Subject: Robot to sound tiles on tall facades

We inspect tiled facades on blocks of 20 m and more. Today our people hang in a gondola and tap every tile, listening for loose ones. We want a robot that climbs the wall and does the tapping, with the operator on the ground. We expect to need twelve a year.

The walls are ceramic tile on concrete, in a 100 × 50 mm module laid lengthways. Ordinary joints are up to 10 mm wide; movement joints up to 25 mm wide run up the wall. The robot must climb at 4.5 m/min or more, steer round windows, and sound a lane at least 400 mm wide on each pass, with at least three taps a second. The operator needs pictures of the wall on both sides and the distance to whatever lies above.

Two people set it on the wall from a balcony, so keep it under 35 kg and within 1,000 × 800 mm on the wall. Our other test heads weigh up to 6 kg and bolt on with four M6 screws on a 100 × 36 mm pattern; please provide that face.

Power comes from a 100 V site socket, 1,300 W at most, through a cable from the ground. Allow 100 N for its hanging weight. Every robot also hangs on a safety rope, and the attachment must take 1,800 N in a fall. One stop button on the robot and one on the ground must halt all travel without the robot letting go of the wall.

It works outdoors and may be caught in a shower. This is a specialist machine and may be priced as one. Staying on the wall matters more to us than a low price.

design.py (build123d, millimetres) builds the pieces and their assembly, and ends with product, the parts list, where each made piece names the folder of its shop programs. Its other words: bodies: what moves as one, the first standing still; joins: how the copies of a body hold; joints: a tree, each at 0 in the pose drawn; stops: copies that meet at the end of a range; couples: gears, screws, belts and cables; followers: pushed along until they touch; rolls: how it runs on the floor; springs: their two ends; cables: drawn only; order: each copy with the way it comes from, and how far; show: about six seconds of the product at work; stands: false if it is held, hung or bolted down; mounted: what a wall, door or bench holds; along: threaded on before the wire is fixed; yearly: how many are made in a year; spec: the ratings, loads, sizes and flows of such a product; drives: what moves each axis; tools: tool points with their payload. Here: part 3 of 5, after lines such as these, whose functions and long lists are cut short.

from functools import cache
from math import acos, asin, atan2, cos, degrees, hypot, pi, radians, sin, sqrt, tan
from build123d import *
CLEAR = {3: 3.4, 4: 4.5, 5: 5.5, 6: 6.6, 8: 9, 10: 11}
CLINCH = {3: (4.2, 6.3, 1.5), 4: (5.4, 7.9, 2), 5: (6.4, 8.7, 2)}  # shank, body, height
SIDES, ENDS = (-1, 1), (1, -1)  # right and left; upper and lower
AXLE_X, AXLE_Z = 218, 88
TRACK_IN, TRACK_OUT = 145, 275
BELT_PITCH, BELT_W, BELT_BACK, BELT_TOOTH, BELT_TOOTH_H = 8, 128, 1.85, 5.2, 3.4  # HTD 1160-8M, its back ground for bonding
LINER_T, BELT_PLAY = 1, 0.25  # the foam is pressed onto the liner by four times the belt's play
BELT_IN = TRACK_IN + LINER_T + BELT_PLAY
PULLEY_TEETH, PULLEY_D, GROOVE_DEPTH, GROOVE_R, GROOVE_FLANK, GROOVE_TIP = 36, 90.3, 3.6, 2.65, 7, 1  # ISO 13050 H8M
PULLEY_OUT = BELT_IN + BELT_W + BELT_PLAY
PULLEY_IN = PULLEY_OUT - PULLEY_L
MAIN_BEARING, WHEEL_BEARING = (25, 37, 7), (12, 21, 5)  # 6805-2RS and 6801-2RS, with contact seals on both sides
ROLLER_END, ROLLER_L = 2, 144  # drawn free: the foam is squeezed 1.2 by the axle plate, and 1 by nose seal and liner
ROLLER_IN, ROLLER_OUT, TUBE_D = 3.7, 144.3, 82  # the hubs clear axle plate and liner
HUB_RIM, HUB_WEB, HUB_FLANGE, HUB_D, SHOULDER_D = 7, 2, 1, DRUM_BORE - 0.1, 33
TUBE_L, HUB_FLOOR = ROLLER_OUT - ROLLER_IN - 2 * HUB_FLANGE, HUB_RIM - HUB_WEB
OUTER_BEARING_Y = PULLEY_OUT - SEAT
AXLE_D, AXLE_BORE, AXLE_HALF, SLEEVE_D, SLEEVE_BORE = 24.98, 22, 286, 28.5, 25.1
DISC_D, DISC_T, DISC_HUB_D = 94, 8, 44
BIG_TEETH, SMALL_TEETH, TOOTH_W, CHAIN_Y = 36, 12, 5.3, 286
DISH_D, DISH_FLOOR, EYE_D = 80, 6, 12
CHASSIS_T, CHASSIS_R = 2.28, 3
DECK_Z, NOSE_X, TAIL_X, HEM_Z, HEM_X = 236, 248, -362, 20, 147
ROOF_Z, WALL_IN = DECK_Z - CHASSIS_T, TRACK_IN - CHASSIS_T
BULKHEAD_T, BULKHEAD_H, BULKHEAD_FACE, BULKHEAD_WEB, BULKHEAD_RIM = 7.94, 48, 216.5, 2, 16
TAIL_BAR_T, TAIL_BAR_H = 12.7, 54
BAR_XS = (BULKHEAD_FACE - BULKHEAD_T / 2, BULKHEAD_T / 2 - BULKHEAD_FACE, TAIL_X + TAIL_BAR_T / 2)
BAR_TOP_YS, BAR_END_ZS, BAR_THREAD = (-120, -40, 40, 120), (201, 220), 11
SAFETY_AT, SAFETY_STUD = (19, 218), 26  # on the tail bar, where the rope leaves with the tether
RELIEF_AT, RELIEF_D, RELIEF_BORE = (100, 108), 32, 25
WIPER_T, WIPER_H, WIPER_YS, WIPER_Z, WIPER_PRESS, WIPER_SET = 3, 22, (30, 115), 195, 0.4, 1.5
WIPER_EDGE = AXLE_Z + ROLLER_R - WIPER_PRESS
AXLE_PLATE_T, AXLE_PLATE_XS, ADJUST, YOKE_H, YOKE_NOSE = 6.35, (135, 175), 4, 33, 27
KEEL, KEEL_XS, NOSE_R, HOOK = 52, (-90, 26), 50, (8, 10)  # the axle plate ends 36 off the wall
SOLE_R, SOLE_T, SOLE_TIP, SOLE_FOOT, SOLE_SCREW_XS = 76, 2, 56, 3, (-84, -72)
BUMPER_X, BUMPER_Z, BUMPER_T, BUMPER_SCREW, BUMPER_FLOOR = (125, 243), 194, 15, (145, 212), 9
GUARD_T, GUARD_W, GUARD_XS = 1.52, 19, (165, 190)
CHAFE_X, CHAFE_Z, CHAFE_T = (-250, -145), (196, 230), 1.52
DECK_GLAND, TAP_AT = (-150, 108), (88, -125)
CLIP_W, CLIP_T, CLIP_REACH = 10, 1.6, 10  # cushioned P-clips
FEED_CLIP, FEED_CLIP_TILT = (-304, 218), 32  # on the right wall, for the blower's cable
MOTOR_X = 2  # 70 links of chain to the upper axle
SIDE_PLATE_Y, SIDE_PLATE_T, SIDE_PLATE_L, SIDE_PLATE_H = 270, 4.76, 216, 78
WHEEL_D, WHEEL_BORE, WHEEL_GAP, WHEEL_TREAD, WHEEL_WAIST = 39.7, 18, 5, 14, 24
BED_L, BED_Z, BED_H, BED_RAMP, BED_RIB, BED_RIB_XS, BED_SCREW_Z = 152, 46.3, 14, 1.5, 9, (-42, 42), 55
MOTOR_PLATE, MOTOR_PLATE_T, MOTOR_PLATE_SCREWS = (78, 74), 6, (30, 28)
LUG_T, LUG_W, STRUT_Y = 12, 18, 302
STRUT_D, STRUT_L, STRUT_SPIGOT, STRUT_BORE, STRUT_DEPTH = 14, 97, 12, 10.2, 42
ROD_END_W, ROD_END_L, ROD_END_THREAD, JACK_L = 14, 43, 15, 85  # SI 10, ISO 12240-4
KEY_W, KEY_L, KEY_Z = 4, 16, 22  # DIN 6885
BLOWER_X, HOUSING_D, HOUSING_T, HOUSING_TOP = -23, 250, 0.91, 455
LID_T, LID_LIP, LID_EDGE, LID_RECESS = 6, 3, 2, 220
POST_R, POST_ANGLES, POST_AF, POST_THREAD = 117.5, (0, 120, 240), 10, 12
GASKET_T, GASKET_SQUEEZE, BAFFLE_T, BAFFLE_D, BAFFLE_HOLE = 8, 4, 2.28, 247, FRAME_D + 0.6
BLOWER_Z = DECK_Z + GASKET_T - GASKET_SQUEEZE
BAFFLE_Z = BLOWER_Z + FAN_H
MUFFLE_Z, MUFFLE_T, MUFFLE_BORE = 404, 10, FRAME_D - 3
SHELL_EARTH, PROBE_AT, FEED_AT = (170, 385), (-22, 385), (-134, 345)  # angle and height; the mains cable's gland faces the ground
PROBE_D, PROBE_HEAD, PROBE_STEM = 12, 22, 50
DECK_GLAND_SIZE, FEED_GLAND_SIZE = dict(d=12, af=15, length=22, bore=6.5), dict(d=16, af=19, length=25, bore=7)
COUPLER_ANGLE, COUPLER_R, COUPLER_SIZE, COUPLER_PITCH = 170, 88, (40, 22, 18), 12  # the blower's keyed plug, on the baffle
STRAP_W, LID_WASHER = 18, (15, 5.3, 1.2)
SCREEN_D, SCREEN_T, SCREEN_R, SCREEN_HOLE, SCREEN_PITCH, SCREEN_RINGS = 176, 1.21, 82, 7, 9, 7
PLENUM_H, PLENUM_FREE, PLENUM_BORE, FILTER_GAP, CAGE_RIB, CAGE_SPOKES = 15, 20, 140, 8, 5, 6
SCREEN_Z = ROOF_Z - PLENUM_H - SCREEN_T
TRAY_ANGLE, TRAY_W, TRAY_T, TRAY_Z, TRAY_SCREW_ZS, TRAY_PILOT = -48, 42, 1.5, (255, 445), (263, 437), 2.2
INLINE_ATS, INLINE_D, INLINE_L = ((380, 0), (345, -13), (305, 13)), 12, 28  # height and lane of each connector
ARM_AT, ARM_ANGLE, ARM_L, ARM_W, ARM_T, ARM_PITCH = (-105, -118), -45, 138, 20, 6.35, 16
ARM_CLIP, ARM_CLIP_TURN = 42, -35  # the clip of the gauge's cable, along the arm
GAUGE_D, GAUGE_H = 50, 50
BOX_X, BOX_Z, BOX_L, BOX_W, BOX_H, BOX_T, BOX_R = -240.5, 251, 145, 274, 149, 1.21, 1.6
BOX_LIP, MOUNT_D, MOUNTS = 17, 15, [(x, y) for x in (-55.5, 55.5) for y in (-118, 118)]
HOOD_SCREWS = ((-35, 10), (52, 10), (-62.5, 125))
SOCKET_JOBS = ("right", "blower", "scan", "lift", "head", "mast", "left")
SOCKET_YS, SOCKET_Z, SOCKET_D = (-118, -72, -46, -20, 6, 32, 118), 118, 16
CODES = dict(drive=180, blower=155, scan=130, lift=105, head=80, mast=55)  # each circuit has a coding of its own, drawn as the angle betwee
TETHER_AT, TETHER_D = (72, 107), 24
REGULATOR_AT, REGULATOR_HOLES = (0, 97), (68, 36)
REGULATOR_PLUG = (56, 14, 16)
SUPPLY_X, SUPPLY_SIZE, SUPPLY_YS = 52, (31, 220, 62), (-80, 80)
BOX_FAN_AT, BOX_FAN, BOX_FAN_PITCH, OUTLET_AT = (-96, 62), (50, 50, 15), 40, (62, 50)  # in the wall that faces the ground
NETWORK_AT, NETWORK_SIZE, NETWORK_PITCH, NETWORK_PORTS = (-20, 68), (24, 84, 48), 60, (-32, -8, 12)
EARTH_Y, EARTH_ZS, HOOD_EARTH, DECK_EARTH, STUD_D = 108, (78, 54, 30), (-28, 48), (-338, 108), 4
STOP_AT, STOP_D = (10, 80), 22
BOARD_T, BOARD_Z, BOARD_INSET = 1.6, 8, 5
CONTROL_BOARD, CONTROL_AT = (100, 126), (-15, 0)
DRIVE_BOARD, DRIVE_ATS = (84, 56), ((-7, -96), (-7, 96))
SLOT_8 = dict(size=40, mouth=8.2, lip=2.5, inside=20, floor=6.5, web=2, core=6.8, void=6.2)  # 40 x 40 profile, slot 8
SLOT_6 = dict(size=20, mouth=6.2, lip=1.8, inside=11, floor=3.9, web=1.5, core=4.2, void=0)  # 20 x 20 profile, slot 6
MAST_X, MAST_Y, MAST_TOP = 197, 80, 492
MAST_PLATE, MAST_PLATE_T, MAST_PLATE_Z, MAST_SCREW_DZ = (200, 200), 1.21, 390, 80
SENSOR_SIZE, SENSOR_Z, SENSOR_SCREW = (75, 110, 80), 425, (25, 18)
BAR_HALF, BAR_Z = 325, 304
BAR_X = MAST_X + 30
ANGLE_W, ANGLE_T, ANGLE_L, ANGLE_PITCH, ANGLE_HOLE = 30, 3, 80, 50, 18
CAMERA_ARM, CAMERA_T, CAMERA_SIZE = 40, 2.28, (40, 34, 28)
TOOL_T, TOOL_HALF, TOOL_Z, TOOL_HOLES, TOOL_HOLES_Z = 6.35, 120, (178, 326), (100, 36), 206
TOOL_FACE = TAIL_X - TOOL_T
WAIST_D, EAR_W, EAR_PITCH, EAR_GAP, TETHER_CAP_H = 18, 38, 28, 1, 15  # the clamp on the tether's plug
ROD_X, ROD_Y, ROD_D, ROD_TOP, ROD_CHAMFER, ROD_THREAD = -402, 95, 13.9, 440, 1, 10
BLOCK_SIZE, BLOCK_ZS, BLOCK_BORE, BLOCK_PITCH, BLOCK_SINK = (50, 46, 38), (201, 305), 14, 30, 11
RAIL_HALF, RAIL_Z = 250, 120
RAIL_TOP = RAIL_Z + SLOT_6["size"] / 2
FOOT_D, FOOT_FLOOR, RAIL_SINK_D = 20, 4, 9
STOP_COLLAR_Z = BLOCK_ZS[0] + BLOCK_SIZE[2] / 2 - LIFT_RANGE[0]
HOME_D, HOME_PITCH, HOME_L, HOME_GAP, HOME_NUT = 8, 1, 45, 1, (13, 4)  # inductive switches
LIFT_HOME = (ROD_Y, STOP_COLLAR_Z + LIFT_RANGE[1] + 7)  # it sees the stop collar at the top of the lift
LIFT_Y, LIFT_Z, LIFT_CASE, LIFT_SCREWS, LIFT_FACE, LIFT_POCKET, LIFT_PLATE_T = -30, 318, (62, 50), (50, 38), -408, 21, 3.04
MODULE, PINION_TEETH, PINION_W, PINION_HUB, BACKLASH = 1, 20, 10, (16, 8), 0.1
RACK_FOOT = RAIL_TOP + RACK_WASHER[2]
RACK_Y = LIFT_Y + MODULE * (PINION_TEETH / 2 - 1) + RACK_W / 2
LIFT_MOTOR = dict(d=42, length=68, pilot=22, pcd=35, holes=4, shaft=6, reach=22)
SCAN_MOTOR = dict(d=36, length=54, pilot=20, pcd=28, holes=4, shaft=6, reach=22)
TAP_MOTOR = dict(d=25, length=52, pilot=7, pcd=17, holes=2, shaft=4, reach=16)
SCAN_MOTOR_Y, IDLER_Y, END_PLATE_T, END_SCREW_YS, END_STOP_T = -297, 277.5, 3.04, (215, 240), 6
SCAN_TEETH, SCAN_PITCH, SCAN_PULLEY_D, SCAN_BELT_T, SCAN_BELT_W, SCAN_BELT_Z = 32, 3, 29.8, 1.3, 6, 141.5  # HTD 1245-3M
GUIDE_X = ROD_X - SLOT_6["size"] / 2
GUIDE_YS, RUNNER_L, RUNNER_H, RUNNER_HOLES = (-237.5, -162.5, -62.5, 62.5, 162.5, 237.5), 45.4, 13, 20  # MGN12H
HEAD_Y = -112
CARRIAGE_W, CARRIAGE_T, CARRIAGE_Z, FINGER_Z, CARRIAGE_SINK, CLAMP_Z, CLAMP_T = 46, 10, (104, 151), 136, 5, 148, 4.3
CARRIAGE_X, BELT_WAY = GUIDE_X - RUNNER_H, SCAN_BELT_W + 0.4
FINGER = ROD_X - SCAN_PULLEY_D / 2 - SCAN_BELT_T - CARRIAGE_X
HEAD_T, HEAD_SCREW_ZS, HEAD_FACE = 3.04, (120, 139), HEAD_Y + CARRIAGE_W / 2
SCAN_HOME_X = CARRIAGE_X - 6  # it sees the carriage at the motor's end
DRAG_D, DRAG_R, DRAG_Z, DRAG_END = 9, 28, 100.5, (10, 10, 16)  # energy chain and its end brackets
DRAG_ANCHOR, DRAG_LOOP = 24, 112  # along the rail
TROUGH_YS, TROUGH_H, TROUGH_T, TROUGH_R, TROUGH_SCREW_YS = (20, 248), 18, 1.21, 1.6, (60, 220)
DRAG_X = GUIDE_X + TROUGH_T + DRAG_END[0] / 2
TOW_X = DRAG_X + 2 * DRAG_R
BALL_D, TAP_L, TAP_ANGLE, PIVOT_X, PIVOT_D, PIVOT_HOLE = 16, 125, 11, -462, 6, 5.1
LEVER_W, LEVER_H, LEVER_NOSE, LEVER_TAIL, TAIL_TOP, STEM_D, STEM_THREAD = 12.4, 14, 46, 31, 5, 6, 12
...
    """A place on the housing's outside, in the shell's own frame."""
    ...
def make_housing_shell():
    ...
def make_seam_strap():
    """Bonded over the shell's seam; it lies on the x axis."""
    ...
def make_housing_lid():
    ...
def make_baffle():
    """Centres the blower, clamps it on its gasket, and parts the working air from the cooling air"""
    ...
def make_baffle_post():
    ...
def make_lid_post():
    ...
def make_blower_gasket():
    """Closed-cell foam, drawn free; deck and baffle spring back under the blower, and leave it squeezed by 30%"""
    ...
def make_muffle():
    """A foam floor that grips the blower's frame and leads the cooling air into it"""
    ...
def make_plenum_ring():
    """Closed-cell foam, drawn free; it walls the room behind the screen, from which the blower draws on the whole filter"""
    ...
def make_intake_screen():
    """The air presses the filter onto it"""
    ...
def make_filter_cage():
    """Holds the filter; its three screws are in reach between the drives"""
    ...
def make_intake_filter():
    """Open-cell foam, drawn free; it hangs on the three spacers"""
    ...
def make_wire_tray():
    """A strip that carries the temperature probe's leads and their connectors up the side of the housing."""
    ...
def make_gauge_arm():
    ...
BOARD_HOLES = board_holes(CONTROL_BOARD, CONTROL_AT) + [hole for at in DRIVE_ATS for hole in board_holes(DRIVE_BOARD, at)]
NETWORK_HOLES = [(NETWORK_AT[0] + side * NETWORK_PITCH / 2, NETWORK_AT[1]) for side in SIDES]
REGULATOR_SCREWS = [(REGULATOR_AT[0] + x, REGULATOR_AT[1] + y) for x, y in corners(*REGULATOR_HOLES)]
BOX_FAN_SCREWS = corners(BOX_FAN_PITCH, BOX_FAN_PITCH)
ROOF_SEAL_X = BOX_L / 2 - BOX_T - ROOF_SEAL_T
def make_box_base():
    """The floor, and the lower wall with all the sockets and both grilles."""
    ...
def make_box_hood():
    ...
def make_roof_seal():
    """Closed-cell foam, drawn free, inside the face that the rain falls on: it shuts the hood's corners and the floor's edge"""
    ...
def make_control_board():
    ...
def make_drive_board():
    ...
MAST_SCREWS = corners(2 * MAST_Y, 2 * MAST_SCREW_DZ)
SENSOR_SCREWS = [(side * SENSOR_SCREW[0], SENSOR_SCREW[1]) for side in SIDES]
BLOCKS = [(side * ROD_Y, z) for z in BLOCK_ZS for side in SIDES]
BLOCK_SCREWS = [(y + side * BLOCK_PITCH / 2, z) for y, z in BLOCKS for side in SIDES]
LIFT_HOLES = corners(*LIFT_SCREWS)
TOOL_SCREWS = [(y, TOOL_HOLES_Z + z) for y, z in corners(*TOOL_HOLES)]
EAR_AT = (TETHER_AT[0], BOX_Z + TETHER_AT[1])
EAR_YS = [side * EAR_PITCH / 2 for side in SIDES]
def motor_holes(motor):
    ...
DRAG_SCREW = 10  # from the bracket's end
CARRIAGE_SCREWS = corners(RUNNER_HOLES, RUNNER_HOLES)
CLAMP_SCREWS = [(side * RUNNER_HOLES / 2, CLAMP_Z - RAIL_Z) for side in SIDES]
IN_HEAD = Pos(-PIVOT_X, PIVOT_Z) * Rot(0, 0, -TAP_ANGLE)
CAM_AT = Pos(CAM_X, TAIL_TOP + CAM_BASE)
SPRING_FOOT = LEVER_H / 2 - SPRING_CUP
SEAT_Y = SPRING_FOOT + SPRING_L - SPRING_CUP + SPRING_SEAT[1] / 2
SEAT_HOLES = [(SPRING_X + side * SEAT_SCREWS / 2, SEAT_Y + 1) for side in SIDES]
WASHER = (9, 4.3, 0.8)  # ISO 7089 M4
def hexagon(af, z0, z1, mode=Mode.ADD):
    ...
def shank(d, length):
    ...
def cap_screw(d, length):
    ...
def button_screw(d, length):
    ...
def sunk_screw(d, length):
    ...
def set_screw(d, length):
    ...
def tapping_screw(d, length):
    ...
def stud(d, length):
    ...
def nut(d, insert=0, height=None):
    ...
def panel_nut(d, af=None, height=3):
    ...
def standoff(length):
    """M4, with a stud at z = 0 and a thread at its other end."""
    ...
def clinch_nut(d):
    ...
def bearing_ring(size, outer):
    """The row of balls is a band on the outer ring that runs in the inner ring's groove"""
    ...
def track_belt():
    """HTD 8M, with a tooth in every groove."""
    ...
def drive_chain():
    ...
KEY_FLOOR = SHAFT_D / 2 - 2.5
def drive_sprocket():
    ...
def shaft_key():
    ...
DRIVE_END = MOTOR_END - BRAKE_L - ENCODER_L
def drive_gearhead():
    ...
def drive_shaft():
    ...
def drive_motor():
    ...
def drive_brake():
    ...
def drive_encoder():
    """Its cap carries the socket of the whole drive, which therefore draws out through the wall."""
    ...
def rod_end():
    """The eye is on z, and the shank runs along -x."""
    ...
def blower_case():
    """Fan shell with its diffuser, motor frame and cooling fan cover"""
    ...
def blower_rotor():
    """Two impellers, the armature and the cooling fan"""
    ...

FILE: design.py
@cache
def microphone():
    with BuildPart() as mic:
        revolved((0, -8), (MIC_STEM, -8), (MIC_STEM, 27), (MIC_D - 2, 30), (MIC_D, 32), (MIC_D, 28 + MIC_L), (MIC_D - 4, 30 + MIC_L), (0, 30 + MIC_L))
    return mic.part


MOUNT_H = BOX_Z - DECK_Z


@cache
def rubber_mount():
    with BuildPart() as mount:
        disc(MOUNT_D, 0, MOUNT_H)
        drilled([Pos(0, 0, MOUNT_H), Rot(180, 0, 0)], 4, 6)
    return mount.part


EYE_REACH, EYE_R = 41, 17.5


@cache
def safety_eye():
    with BuildPart() as eye:
        revolved(*shank(10, SAFETY_STUD), (10, 0), (26, 0), (26, 6), (20, 9), (20, 26), (0, 26))
        with Locations((0, 0, EYE_REACH)):
            Torus(EYE_R, 4.5, rotation=(90, 0, 0))
    return eye.part


@cache
def relief_valve():
    """It hangs in the chamber; its poppet and spring are left out"""
    with BuildPart() as valve:
        hexagon(RELIEF_D + 4, 0, 6)
        revolved((0, -44), (RELIEF_D - 2, -44), (RELIEF_D - 2, -12), (RELIEF_D, -12), (RELIEF_D, 0), (0, 0))
        disc(RELIEF_BORE, -41, 6, CUT)
        with Locations((0, 0, -28)):
            with PolarLocations(RELIEF_BORE / 2, 4):
                Box(10, 12, 18, mode=CUT)
    return valve.part


@cache
def home_switch():
    """It looks along -z."""
    with BuildPart() as switch:
        revolved((0, 0), (HOME_D, 0), (HOME_D, HOME_L - 6), (HOME_D - 1.5, HOME_L - 6), (HOME_D - 1.5, HOME_L), (0, HOME_L))
    return switch.part


@cache
def chain_bracket():
    """The energy chain starts at its top; it grips the cable, and is screwed on by its end or its side."""
    with BuildPart() as bracket:
        Box(*DRAG_END, align=BOTTOM)
        drilled([Rot(180, 0, 0)], 3, 6)
        drilled([facing((-DRAG_END[0] / 2, 0, DRAG_SCREW), (-1, 0, 0))], 3, 7.5)
    return bracket.part


@cache
def pressure_tap():
    with BuildPart() as tap:
        hexagon(8, 0, 4)
        revolved((0, -6), (5, -6), (5, 4), (3.4, 4), (3.4, 8), (4.4, 8), (3.2, 13), (0, 13))
        disc(2, -6, 13, CUT)
    return tap.part


@cache
def vacuum_gauge():
    with BuildPart() as gauge:
        revolved((0, -24), (9, -24), (9, -14), (12, -14), (12, 0), (30, 0), (GAUGE_D - 10, 6), (GAUGE_D - 10, GAUGE_H - 14), (GAUGE_D, GAUGE_H - 12), (GAUGE_D, GAUGE_H),
                 (GAUGE_D - 4, GAUGE_H), (GAUGE_D - 4, GAUGE_H - 1), (0, GAUGE_H - 1))
        with Locations(facing((GAUGE_D / 2 - 7, 0, 12), (1, 0, 0))):
            Cylinder(2.2, 12, align=BOTTOM)
    return gauge.part


@cache
def cable_gland(d, af, length, bore):
    """It seals on the cable's jacket and grips it; its sealing washer is left out"""
    with BuildPart() as gland:
        hexagon(af, 0, 3.5)
        hexagon(af, 5.5, length - 6)
        revolved((0, -8), (d, -8), (d, length - 6), (af, length - 6), (d, length), (0, length))
        disc(bore, -8, length, CUT)
    return gland.part

@cache
def cable_clip(d):
    """The screw stands on z, and the cable runs along y."""
    with BuildPart() as clip:
        with BuildSketch(Plane.XZ):
            with Locations((-CLIP_W / 2, 0)):
                Rectangle(CLIP_REACH + CLIP_W / 2, CLIP_T, align=Align.MIN)
            with Locations((CLIP_REACH, CLIP_T + d / 2)):
                Circle(CLIP_T + d / 2)
                Circle(d / 2, mode=CUT)
        extrude(amount=CLIP_W / 2, both=True)
        disc(CLEAR[4], 0, CLIP_T, CUT)
    return clip.part


@cache
def temperature_probe():
    """It seals its hole with a ring under its head, and its stem stands in the blower's spent cooling air."""
    with BuildPart() as probe:
        hexagon(PROBE_D + 5, 1.5, 8)
        revolved((0, -PROBE_STEM), (4, -PROBE_STEM), (4, -8), (PROBE_D, -8), (PROBE_D, 0), (PROBE_D + 5, 0), (PROBE_D + 5, 1.5), (10, 1.5), (10, PROBE_HEAD - 4), (7, PROBE_HEAD), (0, PROBE_HEAD))
    return probe.part


@cache
def blower_coupler():
    """The half at -x is screwed down and has the motor's leads; the other, with the mains cable and the shell's earth, unlatches from it"""
    length, width, height = COUPLER_SIZE
    with BuildPart() as coupler:
        block((-length / 2, 0), (-width / 2, width / 2), (0, height))
        block((0, length / 2), (2 - width / 2, width / 2 - 2), (2, height - 2))
        block((-6, 12), (-3, 3), (height - 2, height + 2))
        drilled([Pos(x, y) * Rot(180, 0, 0) for x, y in COUPLER_SCREWS], 3, 8)
    return coupler.part


@cache
def inline_connector():
    """It lies along x on an adhesive foot."""
    with BuildPart() as connector:
        Box(INLINE_L - 8, INLINE_D - 2, 3, align=BOTTOM)
        with Locations((0, 0, INLINE_D / 2 + 1)):
            Cylinder(INLINE_D / 2, INLINE_L - 8, rotation=(0, 90, 0))
            Cylinder(INLINE_D / 2 - 1.5, INLINE_L, rotation=(0, 90, 0))
    return connector.part


def coding_keys(code, play=0, mode=Mode.ADD):
    with Locations(Rot(0, 0, 0), Rot(0, 0, code)):
        block((2.5 - play, 4 + play), (-0.75 - play, 0.75 + play), (6 - play, 11), mode)


@cache
def panel_socket(d, code=180):
    with BuildPart() as socket:
        revolved((0, -12), (d, -12), (d, 0), (d + 5, 0), (d + 5, 3), (d - 4, 3), (d - 4, 11), (0, 11))
        coding_keys(code, 0.15, CUT)
    return socket.part


PLUG_L, TETHER_L = 36, 135


@cache
def cable_plug(code):
    with BuildPart() as plug:
        revolved((SOCKET_D - 4, 11), (SOCKET_D - 4, 3), (SOCKET_D, 3), (SOCKET_D, 14), (SOCKET_D - 2, 14), (SOCKET_D - 2, 26), (9, PLUG_L), (0, PLUG_L), (0, 11))
        coding_keys(code)
    return plug.part


ELBOW = (28, 0, 20)


@cache
def angled_plug():
    """Its cable leaves along x."""
    with BuildPart() as plug:
        revolved((SOCKET_D - 4, 8), (SOCKET_D - 4, 0), (SOCKET_D, 0), (SOCKET_D, 26), (SOCKET_D - 4, 28), (0, 28), (0, 8))
        with Locations(facing(ELBOW, (-1, 0, 0))):
            Cone(4.5, 6.5, ELBOW[0], align=BOTTOM)
    return plug.part


@cache
def tether_plug():
    with BuildPart() as plug:
        revolved((TETHER_D - 4, 11), (TETHER_D - 4, 3), (27, 3), (27, 36), (WAIST_D, 40), (WAIST_D, 76), (28, 80), (28, 122), (16, TETHER_L), (0, TETHER_L), (0, 11))
    return plug.part


LUG_SHEET, LUG_END = 1, (15, 0, 2)


@cache
def earth_lug():
    """Its barrel lies along x."""
    with BuildPart() as lug:
        disc(8, 0, LUG_SHEET)
        block((0, 10), (-2, 2), (0, LUG_SHEET))
        with Locations(facing(LUG_END, (-1, 0, 0))):
            Cylinder(1.9, 7, align=BOTTOM)
        disc(4.3, 0, LUG_SHEET, CUT)
    return lug.part


@cache
def stop_button():
    with BuildPart() as button:
        revolved((0, -42), (STOP_D, -42), (STOP_D, 0), (29, 0), (29, 5), (18, 5), (18, 14), (38, 14), (38, 20), (28, 25), (0, 26))
    return button.part


def housed_unit(size, screws, size_of_screw=3):
    """A closed electrical unit that stands on z = 0 and is screwed from below."""
    Box(*size, align=BOTTOM)
    fillet(edges().filter_by(Axis.Z), 2)
    drilled([Pos(x, y) * Rot(180, 0, 0) for x, y in screws], size_of_screw, 8)


@cache
def power_supply():
    with BuildPart() as unit:
        housed_unit(SUPPLY_SIZE, [(0, y) for y in SUPPLY_YS])
        for end in ENDS:  # terminal ledges
            block((-SUPPLY_SIZE[0], 0), (end * (SUPPLY_SIZE[1] / 2 - 12), end * SUPPLY_SIZE[1]), (14, SUPPLY_SIZE[2] - 6), CUT)
    return unit.part


@cache
def box_fan():
    side, _, depth = BOX_FAN
    with BuildPart() as fan:
        housed_unit(BOX_FAN, BOX_FAN_SCREWS)
        disc(side - 3, 0, depth, CUT)
        disc(side / 2, 1, depth)
        with Locations((0, 0, depth - 1)):
            with PolarLocations(0, 2, 45, 180):
                Box(side, 2.5, 2)
        with Locations((0, 0, depth / 2 - 1)):
            with PolarLocations(side / 3, 7):
                Box(11, 10, 1, rotation=(40, 0, 0))
    return fan.part


@cache
def network_unit():
    depth, length, height = NETWORK_SIZE
    with BuildPart() as unit:
        housed_unit((length, height, depth), [(side * NETWORK_PITCH / 2, 0) for side in SIDES])
        with Locations(*[(y - NETWORK_AT[0], 0, depth) for y in NETWORK_PORTS]):
            Box(12, 9, 8, mode=CUT)
    return unit.part


REGULATOR_H = 26


@cache
def blower_regulator():
    """All its leads end in one keyed, shrouded plug, which is drawn with it"""
    length, width = (pitch + 12 for pitch in REGULATOR_HOLES)
    with BuildPart() as unit:
        housed_unit((length, width, REGULATOR_H), corners(*REGULATOR_HOLES))
        with Locations((0, (width + REGULATOR_PLUG[1]) / 2, REGULATOR_H / 2)):
            Box(*REGULATOR_PLUG)
    return unit.part


@cache
def mast_sensor():
    """Its two windows look up the wall, along z."""
    depth, width, height = SENSOR_SIZE
    with BuildPart() as unit:
        housed_unit((width, height, depth), SENSOR_SCREWS, 4)
        chamfer(unit.faces().sort_by(Axis.Z)[-1].edges(), 1.5)
        drilled([(side * 22, 0, depth) for side in SIDES], 28, 3)
    return unit.part


@cache
def camera():
    """The tripod thread is on z, and the lens looks along y."""
    with BuildPart() as unit:
        Box(*CAMERA_SIZE, align=TOP)
        fillet(unit.edges().filter_by(Axis.Y), 5)
        with Locations(facing((0, CAMERA_SIZE[1] / 2, -CAMERA_SIZE[2] / 2), (0, 1, 0))):
            Cylinder(10, 9, align=BOTTOM)
        drilled([facing((0, CAMERA_SIZE[1] / 2 + 9, -CAMERA_SIZE[2] / 2), (0, 1, 0))], 15, 2)
        drilled([(0, 0)], 6.35, 7)
    return unit.part


@cache
def camera_screw():
    with BuildPart() as screw:
        revolved(*shank(6.35, 8), (6.35, 0), (15, 0), (15, 4), (13, 5), (0, 5))
    return screw.part


# ================================================================ where every copy sits, in the robot's frame
FLIP = Rot(180, 0, 0)


def across(side, x, y, z=AXLE_Z):
    """A place y out from the middle plane, with its z axis pointing outward."""
    return facing((x, side * y, z), (0, side, 0), (1, 0, 0))


def above(points, z):
    return [Pos(x, y, z) for x, y in points]


def below(points, z):
    return [Pos(x, y, z) * FLIP for x, y in points]


def each(frames, *places):
    return [frame * place for frame in frames for place in places]


def out(z):
    return Pos(0, 0, z)


def radial(r, z):
    return facing((r, 0, z), (1, 0, 0))


def behind_shell(d):
    """The seat of a panel nut inside the housing's shell, which it meets with two edges."""
    return out(-HOUSING_T - (d + 4) ** 2 / (4 * HOUSING_D)) * FLIP


CORNERS = [(side, end) for side in SIDES for end in ENDS]  # right upper, right lower, left upper, left lower
DRUMS = [across(side, end * AXLE_X, 0) * Rot(0, 0, 180 / PULLEY_TEETH * (end < 0)) for side, end in CORNERS]
BULKHEADS = [facing((end * BULKHEAD_FACE, 0, ROOF_Z), (end, 0, 0), (0, end, 0)) for end in ENDS]
AXLE_PLATES = [facing((end * AXLE_X, 0, AXLE_Z), (0, -end, 0), (end, 0, 0)) for end in ENDS]
PODS = [across(side, x, 0, z) for side in SIDES for x, z in TIES]
WHEELS = [across(side, x, TRACK_IN + WHEEL_GAP, z) for side in SIDES for x, z in TIES[:2]]
GEARHEADS = [across(side, MOTOR_X, SIDE_PLATE_Y) for side in SIDES]
KEYED = each(GEARHEADS, Rot(0, 0, 90))
STRUTS = [facing((MOTOR_X + end * MOTOR_PLATE[0] / 2, side * STRUT_Y, AXLE_Z), (end, 0, 0)) for side, end in CORNERS]
ROD_ENDS = [facing((end * AXLE_X, side * STRUT_Y, AXLE_Z), (0, side, 0), (end, 0, 0)) for side, end in CORNERS]
HUBS = each(DRUMS, out(ROLLER_IN), out(ROLLER_OUT) * FLIP, out(PULLEY_IN - HUB_FLANGE))  # two in each roller, then the pulley's
DRUM_BEARINGS = [seat for k, drum in enumerate(DRUMS) for seat in (*each(HUBS[3 * k:3 * k + 3], out(HUB_FLOOR + MAIN_BEARING[2]) * FLIP), drum * out(OUTER_BEARING_Y))]
SAFETY = facing((TAIL_X, *SAFETY_AT), (-1, 0, 0), (0, 0, 1))
SCREEN = Pos(BLOWER_X, 0, SCREEN_Z)
BEDS = [Pos(0, side * TRACK_IN, BED_Z) * Rot(0, 0, 90 - 90 * side) for side in SIDES]
SHELL = Pos(BLOWER_X, 0, DECK_Z)
TRAY = SHELL * on_shell(TRAY_ANGLE, TRAY_Z[0])
COUPLER = Pos(BLOWER_X, 0, BAFFLE_Z + BAFFLE_T) * ON_BAFFLE
FEED, PROBE = SHELL * on_shell(*FEED_AT), SHELL * on_shell(*PROBE_AT)
INLINES = [TRAY * Pos(z - TRAY_Z[0], lane, TRAY_T) for z, lane in INLINE_ATS]
ARM = Pos(*ARM_AT, DECK_Z) * Rot(0, 0, ARM_ANGLE)
GAUGE = ARM * Pos(ARM_L, 0, ARM_T) * Rot(0, 0, -ARM_ANGLE)
CLIPS = [across(-1, FEED_CLIP[0], TRACK_IN, FEED_CLIP[1]) * Rot(0, 0, 90 - FEED_CLIP_TILT), ARM * Pos(ARM_CLIP, 0, ARM_T) * Rot(0, 0, ARM_CLIP_TURN)]  # the blower's cable and the gauge's
BOX = Pos(BOX_X, 0, BOX_Z)
on_panel = lambda y, z: BOX * facing((-BOX_L / 2, y, z), (-1, 0, 0), (0, 0, 1))
SOCKETS, TETHER = [on_panel(y, SOCKET_Z) for y in SOCKET_YS], on_panel(*TETHER_AT)
CIRCUITS = ("blower", "scan", "lift", "head", "mast")
FAN = BOX * facing((BOX_T - BOX_L / 2, *BOX_FAN_AT), (1, 0, 0), (0, 1, 0))
HOOD_SIDES = [BOX * across(side, x, BOX_W / 2, z) for side in SIDES for x, z in HOOD_SCREWS]
STOP = BOX * across(1, STOP_AT[0], BOX_W / 2, STOP_AT[1])
# Earth points, each with its sheet's thickness: the tether's, both ends of the hood's bond and of the deck's, and the blower housing's.
EARTHS = [(on_panel(EARTH_Y, EARTH_ZS[0]) * FLIP, BOX_T), (on_panel(EARTH_Y, EARTH_ZS[1]) * FLIP * Rot(0, 0, 180), BOX_T),
          (BOX * facing((HOOD_EARTH[0], BOX_W / 2, HOOD_EARTH[1]), (0, -1, 0), (0, 0, 1)), BOX_T),
          (on_panel(EARTH_Y, EARTH_ZS[2]) * out(-BOX_T) * Rot(0, 0, 90), BOX_T), (Pos(*DECK_EARTH, ROOF_Z) * Rot(0, 0, 90), CHASSIS_T),
          (SHELL * on_shell(*SHELL_EARTH) * FLIP * Rot(0, 0, 180), HOUSING_T + 0.07)]
MAST_BACK = MAST_X - SLOT_8["size"] / 2
MAST_FRONT, MAST_SIDE = MAST_X + SLOT_8["size"] / 2, MAST_Y + SLOT_8["size"] / 2
MAST_NUTS = [facing((MAST_BACK, y, MAST_PLATE_Z + z), (-1, 0, 0), (0, 0, 1)) for y, z in MAST_SCREWS]
ANGLE_NUTS = [facing((MAST_X, side * MAST_SIDE, BAR_Z + end * ANGLE_PITCH / 2), (0, side, 0), (0, 0, 1)) for side, end in CORNERS]
BAR_NUTS = [facing((MAST_FRONT, side * (MAST_SIDE + ANGLE_HOLE), BAR_Z), (-1, 0, 0), (0, 1, 0)) for side in SIDES]
SENSOR = facing((MAST_BACK, 0, SENSOR_Z), (1, 0, 0), (0, 1, 0))
CAMERAS = [facing((BAR_X + CAMERA_ARM, side * BAR_HALF, BAR_Z), (0, side, 0), (side, 0, 0)) for side in SIDES]
TOOL = facing((TOOL_FACE, 0, 0), (1, 0, 0), (0, 1, 0))
RODS = [Pos(ROD_X, side * ROD_Y) for side in SIDES]
LIFT = facing((LIFT_FACE - LIFT_PLATE_T, LIFT_Y, LIFT_Z), (1, 0, 0), (0, 1, 0))
PINION = LIFT * out(ROD_X - PINION_W / 2 - LIFT_FACE + LIFT_PLATE_T)
GUIDE = facing((GUIDE_X, 0, RAIL_Z), (-1, 0, 0), (0, 1, 0))
SCAN = facing((ROD_X, SCAN_MOTOR_Y, RAIL_TOP), (0, 0, 1), (0, 1, 0))
SCAN_PULLEY, IDLER = SCAN * out(SCAN_BELT_Z - RAIL_TOP), Pos(ROD_X, IDLER_Y, SCAN_BELT_Z)
END_NUTS = [facing((ROD_X, side * y, RAIL_TOP), (0, 0, 1), (0, 1, 0)) for side in SIDES for y in END_SCREW_YS]
END_STOPS = [across(side, ROD_X, RAIL_HALF, RAIL_Z) for side in SIDES]
HOMES = [facing((ROD_X + 12.5 + HOME_GAP, *LIFT_HOME), (1, 0, 0)), across(-1, SCAN_HOME_X, RAIL_HALF + HOME_GAP, RAIL_Z)]  # lift and scan
TROUGH = facing((ROD_X, 0, RAIL_Z - SLOT_6["size"] / 2), (0, 0, -1), (0, 1, 0))
TROUGH_NUTS = each([TROUGH], *[Pos(y, 0) for y in TROUGH_SCREW_YS])
DRAG_ENDS = [across(1, DRAG_X, DRAG_ANCHOR, DRAG_Z), across(1, TOW_X, HEAD_FACE + HEAD_T, DRAG_Z)]  # on the rail and on the head
CARRIAGE = facing((CARRIAGE_X, HEAD_Y, RAIL_Z), (-1, 0, 0), (0, -1, 0))
HEAD = facing((0, HEAD_FACE, 0), (0, 1, 0), (-1, 0, 0))
PIVOT = HEAD * IN_HEAD
LEVER = PIVOT * out(-LEVER_GAP - LEVER_W / 2)
SKID = LEVER * facing((TAP_L - BALL_FLAT, 0, 0), (-1, 0, 0), (0, 0, 1))
TAP = PIVOT * CAM_AT * out(HEAD_T) * FLIP
CAM = PIVOT * CAM_AT * out(-0.5 - CAM_HUB[1] - CAM_W)
MIC_MOUNT = HEAD * Pos(-MIC_AT[0], MIC_AT[1]) * Rot(0, 0, -MIC_ANGLE) * FLIP
HOLDER = MIC_MOUNT * out(MOUNT_H)
MIC = HOLDER * facing((0, HOLDER_OFFSET, HOLDER_SIZE[2] / 2), (1, 0, 0))

PLACES = {
    "Chassis": [Pos()],
    "Bulkhead": each(BULKHEADS, out(-BULKHEAD_T)),
    "Tail bar": [facing((TAIL_X, 0, ROOF_Z), (1, 0, 0), (0, 1, 0))],
    "Deck screw": above(BAR_TOP_HOLES, DECK_Z),
    "Wall screw": [across(side, x, TRACK_IN + CHAFE_T * (side < 0 and x == BAR_XS[1]), z) for side in SIDES for x in BAR_XS[1:] for z in BAR_END_ZS],
    "Chafe plate": [facing((0, -TRACK_IN, 0), (0, -1, 0), (1, 0, 0))],
    "Wiper": [facing((end * (BULKHEAD_FACE + WIPER_T / 2), side * WIPER_IN, WIPER_EDGE), (side, 0, 0), (0, side, 0)) for end in ENDS for side in SIDES],
    "Wiper screw": each(BULKHEADS, *above([(side * y, WIPER_Z - ROOF_Z) for side in SIDES for y in WIPER_YS], WIPER_T)),
    "Safety eye": [SAFETY],
    "Eye nut": [SAFETY * out(-TAIL_BAR_T) * FLIP],
    "Relief valve": above([RELIEF_AT], DECK_Z),
    "Valve nut": below([RELIEF_AT], ROOF_Z),
    "Axle plate": AXLE_PLATES[:1],
    **dict.fromkeys(("Axle yoke", "Nose seal", "Nose sole"), AXLE_PLATES),
    "Yoke screw": each(AXLE_PLATES, radial(NOSE_R, 0)),
    "Sole screw": each(AXLE_PLATES, *[facing((x, -KEEL - SOLE_FOOT, 0), (0, -1, 0)) for x in SOLE_SCREW_XS]),
    "Arch seal": [facing((end * AXLE_X, side * (TRACK_IN + LINER_T / 2), AXLE_Z), (0, -end, 0), (end, 0, 0)) for side, end in CORNERS],
    "Tie stud": [across(1, x, 17.5, z) for x, z in TIES],
    "Tie bar": each(PODS, out(AXLE_PLATE_T / 2)),
    "Right bumper": [across(-1, 0, TRACK_IN, BUMPER_MID)],
    "Left bumper": [across(1, 0, TRACK_IN, BUMPER_MID)],
    "Bumper screw": [across(side, x, TRACK_IN + BUMPER_FLOOR, z) for side in SIDES for x, z in BUMPER_HOLES],
    "Guard strip": [facing((0, side * TRACK_IN, BUMPER_Z - GUARD_T / 2), (0, 0, side), (1, 0, 0)) for side in SIDES],
    "Guard screw": below([(x, side * (TRACK_IN + BUMPER_T / 2)) for side in SIDES for x in GUARD_XS], BUMPER_Z - GUARD_T),
    "Chassis nut": above(SCREEN_HOLES, DECK_Z) + below(ARM_HOLES, ROOF_Z) + [across(side, x, WALL_IN, z) * FLIP for side, (x, z) in ((-1, BUMPER_SCREW), (1, BUMPER_SCREW), (-1, FEED_CLIP))],
    "Tap nut": below([TAP_AT], ROOF_Z),
    "Pressure tap": above([TAP_AT], DECK_Z),
    "Deck gland": above(DECK_GLANDS, DECK_Z),
    "Gland nut": below(DECK_GLANDS, ROOF_Z) + [GAUGE * out(-ARM_T) * FLIP, PROBE * behind_shell(PROBE_D)],
    # pods and drives
    "Pod spacer": each(PODS, out(TRACK_IN)),
    "Support wheel": WHEELS,
    "Wheel bearing inner": each(WHEELS, out(WHEEL_BEARING[2]) * FLIP, out(WHEEL_L - WHEEL_BEARING[2])),
    "Wheel bearing outer": each(WHEELS, out(WHEEL_BEARING[2]) * FLIP, out(WHEEL_L - WHEEL_BEARING[2])),
    "Wheel spacer": each(WHEELS, FLIP, out(WHEEL_L)),
    "Side plate": [across(side, 0, SIDE_PLATE_Y - SIDE_PLATE_T) for side in SIDES],
    "Pod screw": each(PODS, out(SIDE_PLATE_Y)),
    "Slide bed": BEDS,
    "Bed screw": [across(side, x, WALL_IN, BED_SCREW_Z) * FLIP for side in SIDES for x in BED_RIB_XS],
    "Motor seal": [across(side, MOTOR_X, WALL_IN) * FLIP for side in SIDES],
    "Motor plate": GEARHEADS,
    "Motor plate screw": each(GEARHEADS, *above(PLATE_SCREWS, MOTOR_PLATE_T)),
    "Gearhead screw": each(GEARHEADS, *above(GEARHEAD_HOLES, MOTOR_PLATE_T)),
    **dict.fromkeys(("Drive gearhead", "Drive motor", "Drive brake", "Drive encoder"), GEARHEADS),
    "Motor plug": [facing((MOTOR_X, side * (SIDE_PLATE_Y + DRIVE_END), AXLE_Z), (0, -side, 0), (0, 0, 1)) for side in SIDES],
    **dict.fromkeys(("Drive shaft", "Shaft key", "Drive sprocket"), KEYED),
    "Sprocket screw": each(KEYED, radial(KEY_FLOOR + KEY_W + 5, KEY_Z + 4)),
    "Drive chain": [across(side, 0, CHAIN_Y) for side in SIDES],
    "Strut": STRUTS,
    "Jack nut": each(STRUTS, out(STRUT_L)),
    "Jack stud": each(ROD_ENDS, radial(ROD_END_THREAD - ROD_END_L, 0)),
    "Rod end": ROD_ENDS,
    "Rod end nut": each(ROD_ENDS, facing((-ROD_END_L, 0, 0), (-1, 0, 0))),
    "Axle screw": each(ROD_ENDS, out(ROD_END_W / 2)),
    # drums and tracks
    "Axle": [across(1, end * AXLE_X, 0) for end in ENDS],
    "Axle plug": each(DRUMS, out(AXLE_HALF)),
    "Axle collar": each(DRUMS, out(AXLE_PLATE_T / 2)),
    "Bearing spacer": each(DRUMS, out(PULLEY_IN - HUB_FLANGE + HUB_FLOOR) * FLIP),
    "Axle cap": each(DRUMS, out(OUTER_BEARING_Y + MAIN_BEARING[2])),
    **dict.fromkeys(("Drum bearing inner", "Drum bearing outer"), DRUM_BEARINGS),
    "Pulley": each(DRUMS, out(PULLEY_IN)),
    "Roller tube": each(DRUMS, out(ROLLER_IN + HUB_FLANGE)),
    "Roller hub": HUBS,
    **dict.fromkeys(("Roller foam", "Roller skin"), each(DRUMS, out(ROLLER_END + ROLLER_L) * FLIP)),
    "Chain wheel": each(DRUMS[::2], out(PULLEY_OUT)),
    "Chain wheel screw": each(DRUMS[::2], *above(BOLT_HOLES, PULLEY_OUT + DISH_FLOOR)),
    "Idler disc": each(DRUMS[1::2], out(PULLEY_OUT)),
    "Disc screw": each(DRUMS[1::2], *above(BOLT_HOLES[::2], PULLEY_OUT + DISC_T)),
    "Track belt": [across(side, 0, BELT_IN + BELT_W / 2) for side in SIDES],
    "Track cushion": [across(side, 0, y) for side in SIDES for y in CUSHION_YS],
    "Track foam": [across(side, 0, TRACK_IN) for side in SIDES],
    # blower
    "Plenum ring": below([(BLOWER_X, 0)], ROOF_Z),
    "Screen spacer": below(SCREEN_HOLES, ROOF_Z),
    "Intake screen": [SCREEN],
    "Filter spacer": below(SCREEN_HOLES, SCREEN_Z),
    "Intake filter": [SCREEN * out(-FILTER_GAP)],
    "Filter cage": [SCREEN * out(-FILTER_GAP - SCREEN_T)],
    "Screen screw": below(SCREEN_HOLES, SCREEN_Z - FILTER_GAP - SCREEN_T),
    "Seam strap": [SHELL * Rot(0, 0, POST_ANGLES[2])],
    **dict.fromkeys(("Blower gasket", "Housing shell"), [SHELL]),
    **dict.fromkeys(("Blower", "Blower rotor"), [Pos(BLOWER_X, 0, BLOWER_Z)]),
    "Baffle post": [Pos(x, y, DECK_Z) * Rot(0, 0, a + 30) for (x, y), a in zip(POSTS, POST_ANGLES)],
    "Lid post": [Pos(x, y, BAFFLE_Z + BAFFLE_T) * Rot(0, 0, a + 30) for (x, y), a in zip(POSTS, POST_ANGLES)],
    "Post screw": below(POSTS, ROOF_Z),
    "Post stud": above(POSTS, BAFFLE_Z + 11),
    "Baffle": [Pos(BLOWER_X, 0, BAFFLE_Z)],
    "Muffle": [Pos(BLOWER_X, 0, MUFFLE_Z)],
    "Housing lid": [Pos(BLOWER_X, 0, HOUSING_TOP - LID_T)],
    "Lid washer": above(POSTS, HOUSING_TOP),
    "Lid screw": above(POSTS, HOUSING_TOP + LID_WASHER[2]),
    "Blower coupler": [COUPLER],
    "Coupler screw": each([COUPLER], *below(COUPLER_SCREWS, -BAFFLE_T)),
    "Feed gland": [FEED],
    "Feed nut": [FEED * behind_shell(FEED_GLAND_SIZE["d"])],
    "Temperature probe": [PROBE],
    "Wire tray": [TRAY],
    "Tray screw": [SHELL * on_shell(TRAY_ANGLE, z, TRAY_T) for z in TRAY_SCREW_ZS],
    "Yellow connector": INLINES[:2],
    "Blue connector": INLINES[2:],
    "Gauge arm": [ARM],
    "Arm screw": above(ARM_HOLES, DECK_Z + ARM_T),
    "Vacuum gauge": [GAUGE],
    "Feed clip": CLIPS[:1],
    "Gauge clip": CLIPS[1:],
    "Clip screw": each(CLIPS, out(CLIP_T)),
    # box
    "Rubber mount": above(DECK_MOUNTS, DECK_Z) + [MIC_MOUNT],
    "Mount washer": below(DECK_MOUNTS, ROOF_Z),
    "Mount screw": below(DECK_MOUNTS, ROOF_Z - WASHER[2]) + [MIC_MOUNT * out(-HEAD_T) * FLIP],
    "Box screw": above(DECK_MOUNTS, BOX_Z + BOX_T),
    **dict.fromkeys(("Box base", "Box hood"), [BOX]),
    "Hood nut": each(HOOD_SIDES, out(-2 * BOX_T) * FLIP),
    "Hood screw": HOOD_SIDES,
    "Roof seal": [BOX * facing((ROOF_SEAL_X, 0, 0), (1, 0, 0), (0, 1, 0))],
    "Box fan": [FAN],
    "Fan screw": each([FAN], *below(BOX_FAN_SCREWS, -BOX_T)),
    "Board standoff": each([BOX], *above(BOARD_HOLES, 0)),
    "Control board": [BOX * Pos(*CONTROL_AT, BOARD_Z)],
    "Drive board": each([BOX], *above(DRIVE_ATS, BOARD_Z)),
    "Board screw": each([BOX], *above(BOARD_HOLES, BOARD_Z + BOARD_T)),
    "Power supply": [BOX * Pos(SUPPLY_X, 0, BOX_T)],
    "Network unit": [BOX * facing((BOX_T - BOX_L / 2, *NETWORK_AT), (1, 0, 0), (0, 1, 0))],
    "Blower regulator": [BOX * Pos(*REGULATOR_AT, BOX_H - BOX_T) * FLIP],
    "Unit screw": each([BOX], *below([(SUPPLY_X, y) for y in SUPPLY_YS], 0)) + [on_panel(*hole) for hole in NETWORK_HOLES] + each([BOX], *above(REGULATOR_SCREWS, BOX_H)),

    **dict.fromkeys(("Panel socket", "Cable plug"), [socket for socket, job in zip(SOCKETS, SOCKET_JOBS) if job not in CIRCUITS]),
    **{f"{job.title()} {half}": [SOCKETS[SOCKET_JOBS.index(job)]] for job in CIRCUITS for half in ("socket", "plug")},
    "Socket nut": each(SOCKETS, out(-BOX_T) * FLIP),
    **dict.fromkeys(("Tether socket", "Tether plug"), [TETHER]),
    "Tether nut": [TETHER * out(-BOX_T) * FLIP],
    "Earth stud": [place for place, _ in EARTHS[:-1]],
    "Earth screw": [SHELL * on_shell(*SHELL_EARTH)],
    "Earth lug": [place * out(sheet) for place, sheet in EARTHS],
    "Earth nut": [place * out(sheet + LUG_SHEET) for place, sheet in EARTHS],
    "Stop button": [STOP],
    "Button nut": [STOP * out(-BOX_T) * FLIP],
    # mast
    "Mast post": above([(MAST_X, side * MAST_Y) for side in SIDES], DECK_Z),
    "Mast screw": below([(MAST_X, side * MAST_Y) for side in SIDES], ROOF_Z),
    "Mast slot nut": MAST_NUTS + ANGLE_NUTS,
    "Mast slot screw": each(MAST_NUTS, out(MAST_PLATE_T)) + each(ANGLE_NUTS, out(ANGLE_T)),
    "Mast plate": [facing((MAST_BACK, 0, MAST_PLATE_Z), (-1, 0, 0), (0, -1, 0))],
    "Mast sensor": [SENSOR],
    "Sensor screw": each([SENSOR], *below(SENSOR_SCREWS, -MAST_PLATE_T)),
    "Bar bracket": [facing((MAST_FRONT, side * MAST_SIDE, BAR_Z), (0, 0, -side), (-1, 0, 0)) for side in SIDES],
    "Camera bar": [across(1, BAR_X, 0, BAR_Z)],
    "Slot nut": BAR_NUTS + END_NUTS + TROUGH_NUTS,
    "Slot screw": each(BAR_NUTS, out(ANGLE_T)) + each(END_NUTS, out(END_PLATE_T)),
    "Camera bracket": [across(side, BAR_X, BAR_HALF, BAR_Z) for side in SIDES],
    "Bracket screw": [across(side, BAR_X, BAR_HALF + CAMERA_T, BAR_Z) for side in SIDES],
    "Camera": CAMERAS,
    "Camera screw": each(CAMERAS, out(CAMERA_T)),
    # lift
    "Tool plate": [TOOL],
    "Tool screw": each([TOOL], *below(TOOL_SCREWS, 0)),
    "Tether cap": [TOOL * Pos(*EAR_AT)],
    "Tether screw": above([(TOOL_FACE + TOOL_T / 2, EAR_AT[0] + y) for y in EAR_YS], EAR_AT[1] + TETHER_CAP_H),
    "Home switch": HOMES,
    "Switch nut": [facing((TAIL_X, *LIFT_HOME), (1, 0, 0)), HOMES[1] * out(END_STOP_T - HOME_GAP)],
    "Guide block": [Pos(ROD_X, y, z) for y, z in BLOCKS],
    "Block screw": each([TOOL], *below(BLOCK_SCREWS, BLOCK_SINK - BLOCK_SIZE[0])),
    "Guide rod": each(RODS, out(RAIL_TOP + FOOT_FLOOR)),
    "Rod foot": each(RODS, out(RAIL_TOP)),
    "Rod screw": each(RODS, out(RAIL_Z - SLOT_6["floor"]) * FLIP),
    "Stop collar": each(RODS, out(STOP_COLLAR_Z)),
    "Collar screw": each(RODS, facing((-ROD_D / 2 - 6, 0, STOP_COLLAR_Z + 6), (-1, 0, 0))),
    "Rack washer": [Pos(ROD_X, RACK_Y, RAIL_TOP)],
    "Lift rack": [Pos(ROD_X, RACK_Y, RACK_FOOT)],
    "Rack screw": below([(ROD_X, RACK_Y)], RAIL_Z - SLOT_6["floor"]),
    "Lift housing": [facing((TOOL_FACE, LIFT_Y, LIFT_Z), (-1, 0, 0), (0, -1, 0))],
    **dict.fromkeys(("Lift motor plate", "Lift motor", "Lift motor shaft"), [LIFT]),
    "Lift screw": each([LIFT], *below(LIFT_HOLES, 0)),
    "Lift pinion": [PINION],
    "Motor screw": each([LIFT], *above(motor_holes(LIFT_MOTOR), LIFT_PLATE_T)) + each([SCAN], *above(motor_holes(SCAN_MOTOR), END_PLATE_T)) + each([TAP], *above(motor_holes(TAP_MOTOR), HEAD_T)),
    "Hub screw": [PINION * radial(7.5, PINION_W + PINION_HUB[1] / 2), SCAN_PULLEY * radial(7.5, 8)],
    # cross rail and head
    "Scan rail": [facing((ROD_X, 0, RAIL_Z), (0, 1, 0), (-1, 0, 0))],
    "Guide rail": [GUIDE],
    "Guide runner": [GUIDE * Pos(HEAD_Y, 0)],
    "Guide nut": each([GUIDE], *[Pos(y, 0) for y in GUIDE_YS]),
    "Guide screw": each([GUIDE], *[Pos(y, 0, 3.5) for y in GUIDE_YS]),
    "Home stop": END_STOPS[:1],
    "End stop": END_STOPS[1:],
    "End stop screw": each(END_STOPS, out(END_STOP_T)),
    "Chain trough": [TROUGH],
    "Trough screw": each(TROUGH_NUTS, out(TROUGH_T)),
    "Chain bracket": DRAG_ENDS,
    "Chain screw": [DRAG_ENDS[0] * facing((GUIDE_X - DRAG_X, 0, DRAG_SCREW), (-1, 0, 0)), DRAG_ENDS[1] * out(-HEAD_T) * FLIP],
    **dict.fromkeys(("Scan motor plate", "Scan motor", "Scan motor shaft"), [SCAN]),
    "Scan pulley": [SCAN_PULLEY],
    "Idler plate": [facing((ROD_X, IDLER_Y, RAIL_TOP), (0, 0, 1), (0, -1, 0))],
    **dict.fromkeys(("Idler stud", "Scan idler"), [IDLER]),
    "Lock nut": below([(ROD_X, IDLER_Y)], RAIL_TOP) + [PIVOT * out(HEAD_T)],
    "Scan belt": [Pos(ROD_X, (IDLER_Y + SCAN_MOTOR_Y) / 2, SCAN_BELT_Z) * Rot(0, 0, 90)],
    "Carriage": [CARRIAGE],
    "Carriage screw": each([CARRIAGE], *above(CARRIAGE_SCREWS, CARRIAGE_T - CARRIAGE_SINK)),
    "Belt clamp": [CARRIAGE * out(-FINGER)],
    "Belt clamp screw": each([CARRIAGE], *above(CLAMP_SCREWS, CARRIAGE_T)),
    "Head plate": [HEAD],
    "Head screw": each([HEAD], *above([(CARRIAGE_T / 2 - CARRIAGE_X, z) for z in HEAD_SCREW_ZS], HEAD_T)),
    **dict.fromkeys(("Tap motor", "Tap motor shaft"), [TAP]),
    "Tap cam": [CAM],
    "Cam screw": [CAM * radial(5.5, CAM_W + CAM_HUB[1] / 2)],
    "Tap lever": [LEVER],
    "Pivot screw": [PIVOT * out(-SHOULDER_L) * FLIP],
    "Pivot washer": each([PIVOT * FLIP], out(0), out(SHOULDER_L - PIVOT_WASHER[2])),
    "Sounding rod": [LEVER * radial(LEVER_NOSE - STEM_THREAD, 0)],
    "Rod nut": [LEVER * radial(LEVER_NOSE, 0), SKID * out(SKID_T)],
    "Ball skid": [SKID],
    "Sounding ball": [LEVER * radial(TAP_L, 0)],
    "Tap spring": [LEVER * facing((SPRING_X, SPRING_FOOT, 0), (0, 1, 0))],
    "Spring seat": [PIVOT * Pos(SPRING_X, SEAT_Y)],
    "Seat screw": each([PIVOT], *above(SEAT_HOLES, HEAD_T)),
    "Microphone holder": [HOLDER],
    "Holder screw": [HOLDER * out(HOLDER_SIZE[2])],
    "Microphone": [MIC],
    "Microphone screw": [HOLDER * Pos(0, HOLDER_OFFSET, HOLDER_SIZE[2] / 2 + MIC_STEM / 2 + 4)],
}


def hung(name, piece):
    return [WALL * place * piece for place in PLACES[name]]


if __name__ == "__main__":
    assembly = Compound(children=[
        *hung("Chassis", make_chassis()),  # Chassis
        *hung("Bulkhead", make_bulkhead()),  # Bulkhead
        *hung("Tail bar", make_tail_bar()),  # Tail bar
        *hung("Deck screw", button_screw(4, 12)),  # Deck screw
        *hung("Wall screw", button_screw(4, 12)),  # Wall screw
        *hung("Chafe plate", make_chafe_plate()),  # Chafe plate
        *hung("Wiper", make_wiper()),  # Wiper
        *hung("Wiper screw", button_screw(4, 10)),  # Wiper screw
        *hung("Safety eye", safety_eye()),  # Safety eye
        *hung("Eye nut", nut(10, 3)),  # Eye nut
        *hung("Relief valve", relief_valve()),  # Relief valve
        *hung("Valve nut", panel_nut(RELIEF_D)),  # Valve nut
        *hung("Axle plate", make_axle_plate()),  # Axle plate
        *hung("Axle yoke", make_axle_yoke()),  # Axle yoke
        *hung("Yoke screw", cap_screw(3, 30)),  # Yoke screw
        *hung("Nose seal", make_nose_seal()),  # Nose seal
        *hung("Nose sole", make_nose_sole()),  # Nose sole
        *hung("Sole screw", button_screw(3, 10)),  # Sole screw
        *hung("Arch seal", make_arch_seal()),  # Arch seal
        *hung("Tie stud", stud(6, 35)),  # Tie stud
        *hung("Tie bar", make_tie_bar()),  # Tie bar
        *hung("Right bumper", make_right_bumper()),  # Right bumper
        *hung("Left bumper", make_left_bumper()),  # Left bumper
        *hung("Bumper screw", cap_screw(4, 16)),  # Bumper screw
        *hung("Guard strip", make_guard_strip()),  # Guard strip
        *hung("Guard screw", button_screw(3, 8)),  # Guard screw
        *hung("Chassis nut", clinch_nut(4)),  # Chassis nut
        *hung("Tap nut", clinch_nut(5)),  # Tap nut
        *hung("Pressure tap", pressure_tap()),  # Pressure tap
        *hung("Deck gland", cable_gland(**DECK_GLAND_SIZE)),  # Deck gland
        *hung("Gland nut", panel_nut(12)),  # Gland nut
        *hung("Pod spacer", make_pod_spacer()),  # Pod spacer
        *hung("Support wheel", make_support_wheel()),  # Support wheel
        *hung("Wheel bearing inner", bearing_ring(WHEEL_BEARING, False)),  # Wheel bearing inner
        *hung("Wheel bearing outer", bearing_ring(WHEEL_BEARING, True)),  # Wheel bearing outer
        *hung("Wheel spacer", make_wheel_spacer()),  # Wheel spacer
        *hung("Side plate", make_side_plate()),  # Side plate
        *hung("Pod screw", cap_screw(6, 140)),  # Pod screw
        *hung("Slide bed", make_slide_bed()),  # Slide bed
        *hung("Bed screw", button_screw(4, 16)),  # Bed screw
        *hung("Motor seal", make_motor_seal()),  # Motor seal
        *hung("Motor plate", make_motor_plate()),  # Motor plate
        *hung("Motor plate screw", sunk_screw(4, 12)),  # Motor plate screw
        *hung("Gearhead screw", sunk_screw(5, 14)),  # Gearhead screw
        *hung("Drive gearhead", drive_gearhead()),  # Drive gearhead
        *hung("Drive motor", drive_motor()),  # Drive motor
        *hung("Drive brake", drive_brake()),  # Drive brake
        *hung("Drive encoder", drive_encoder()),  # Drive encoder
        *hung("Motor plug", angled_plug()),  # Motor plug
        *hung("Drive shaft", drive_shaft()),  # Drive shaft
        *hung("Shaft key", shaft_key()),  # Shaft key
        *hung("Drive sprocket", drive_sprocket()),  # Drive sprocket
        *hung("Sprocket screw", set_screw(4, 5)),  # Sprocket screw
        *hung("Drive chain", drive_chain()),  # Drive chain
        *hung("Strut", make_strut()),  # Strut
        *hung("Jack nut", nut(10, 3)),  # Jack nut
        *hung("Jack stud", stud(10, JACK_L)),  # Jack stud
        *hung("Rod end", rod_end()),  # Rod end
        *hung("Rod end nut", nut(10, height=5)),  # Rod end nut
        *hung("Axle screw", button_screw(10, 40)),  # Axle screw
        *hung("Axle", make_axle()),  # Axle
        *hung("Axle plug", make_axle_plug()),  # Axle plug
        *hung("Axle collar", make_axle_collar()),  # Axle collar
        *hung("Bearing spacer", make_bearing_spacer()),  # Bearing spacer
        *hung("Axle cap", make_axle_cap()),  # Axle cap
        *hung("Drum bearing inner", bearing_ring(MAIN_BEARING, False)),  # Drum bearing inner
        *hung("Drum bearing outer", bearing_ring(MAIN_BEARING, True)),  # Drum bearing outer
        *hung("Pulley", make_pulley()),  # Pulley
        *hung("Roller tube", make_roller_tube()),  # Roller tube
        *hung("Roller hub", make_roller_hub()),  # Roller hub
        *hung("Roller foam", make_roller_foam()),  # Roller foam
        *hung("Roller skin", make_roller_skin()),  # Roller skin
        *hung("Chain wheel", make_chain_wheel()),  # Chain wheel
        *hung("Chain wheel screw", cap_screw(5, 16)),  # Chain wheel screw
        *hung("Idler disc", make_idler_disc()),  # Idler disc
        *hung("Disc screw", sunk_screw(5, 16)),  # Disc screw
        *hung("Track belt", track_belt()),  # Track belt
        *hung("Track cushion", make_track_cushion()),  # Track cushion
        *hung("Track foam", make_track_foam()),  # Track foam
        *hung("Intake filter", make_intake_filter()),  # Intake filter
        *hung("Intake screen", make_intake_screen()),  # Intake screen
        *hung("Plenum ring", make_plenum_ring()),  # Plenum ring
        *hung("Filter cage", make_filter_cage()),  # Filter cage
        *hung("Screen spacer", standoff(PLENUM_H)),  # Screen spacer
        *hung("Filter spacer", standoff(FILTER_GAP)),  # Filter spacer
        *hung("Screen screw", button_screw(4, 6)),  # Screen screw
        *hung("Blower gasket", make_blower_gasket()),  # Blower gasket
        *hung("Housing shell", make_housing_shell()),  # Housing shell
        *hung("Seam strap", make_seam_strap()),  # Seam strap
        *hung("Blower", blower_case()),  # Blower
        *hung("Blower rotor", blower_rotor()),  # Blower rotor
        *hung("Baffle post", make_baffle_post()),  # Baffle post
        *hung("Lid post", make_lid_post()),  # Lid post
        *hung("Post screw", button_screw(5, 12)),  # Post screw
        *hung("Post stud", stud(5, 20)),  # Post stud
        *hung("Baffle", make_baffle()),  # Baffle
        *hung("Muffle", make_muffle()),  # Muffle
        *hung("Housing lid", make_housing_lid()),  # Housing lid
        *hung("Lid washer", ring(*LID_WASHER)),  # Lid washer
        *hung("Lid screw", button_screw(5, 16)),  # Lid screw
        *hung("Blower coupler", blower_coupler()),  # Blower coupler
        *hung("Coupler screw", button_screw(3, 8)),  # Coupler screw
        *hung("Feed gland", cable_gland(**FEED_GLAND_SIZE)),  # Feed gland
        *hung("Feed nut", panel_nut(FEED_GLAND_SIZE["d"])),  # Feed nut
        *hung("Temperature probe", temperature_probe()),  # Temperature probe
        *hung("Wire tray", make_wire_tray()),  # Wire tray
        *hung("Tray screw", tapping_screw(2.9, 6.5)),  # Tray screw
        *hung("Yellow connector", inline_connector()),  # Yellow connector
        *hung("Blue connector", inline_connector()),  # Blue connector
        *hung("Gauge arm", make_gauge_arm()),  # Gauge arm
        *hung("Arm screw", button_screw(4, 12)),  # Arm screw
        *hung("Vacuum gauge", vacuum_gauge()),  # Vacuum gauge
        *hung("Feed clip", cable_clip(7)),  # Feed clip
        *hung("Gauge clip", cable_clip(6)),  # Gauge clip
        *hung("Clip screw", button_screw(4, 8)),  # Clip screw
        *hung("Rubber mount", rubber_mount()),  # Rubber mount
        *hung("Mount washer", ring(*WASHER)),  # Mount washer
        *hung("Mount screw", button_screw(4, 8)),  # Mount screw
        *hung("Box screw", button_screw(4, 6)),  # Box screw
        *hung("Box base", make_box_base()),  # Box base
        *hung("Box hood", make_box_hood()),  # Box hood
        *hung("Hood nut", clinch_nut(3)),  # Hood nut
        *hung("Hood screw", button_screw(3, 6)),  # Hood screw
        *hung("Roof seal", make_roof_seal()),  # Roof seal
        *hung("Box fan", box_fan()),  # Box fan
        *hung("Fan screw", button_screw(3, 8)),  # Fan screw
        *hung("Board standoff", ring(CLINCH[3][0], 3, BOARD_Z)),  # Board standoff
        *hung("Control board", make_control_board()),  # Control board
        *hung("Drive board", make_drive_board()),  # Drive board
        *hung("Board screw", button_screw(3, 6)),  # Board screw
        *hung("Power supply", power_supply()),  # Power supply
        *hung("Network unit", network_unit()),  # Network unit
        *hung("Blower regulator", blower_regulator()),  # Blower regulator
        *hung("Unit screw", button_screw(3, 8)),  # Unit screw
        *hung("Panel socket", panel_socket(SOCKET_D, CODES["drive"])),  # Panel socket
        *hung("Cable plug", cable_plug(CODES["drive"])),  # Cable plug
        *hung("Blower socket", panel_socket(SOCKET_D, CODES["blower"])),  # Blower socket
        *hung("Blower plug", cable_plug(CODES["blower"])),  # Blower plug
        *hung("Scan socket", panel_socket(SOCKET_D, CODES["scan"])),  # Scan socket
        *hung("Scan plug", cable_plug(CODES["scan"])),  # Scan plug
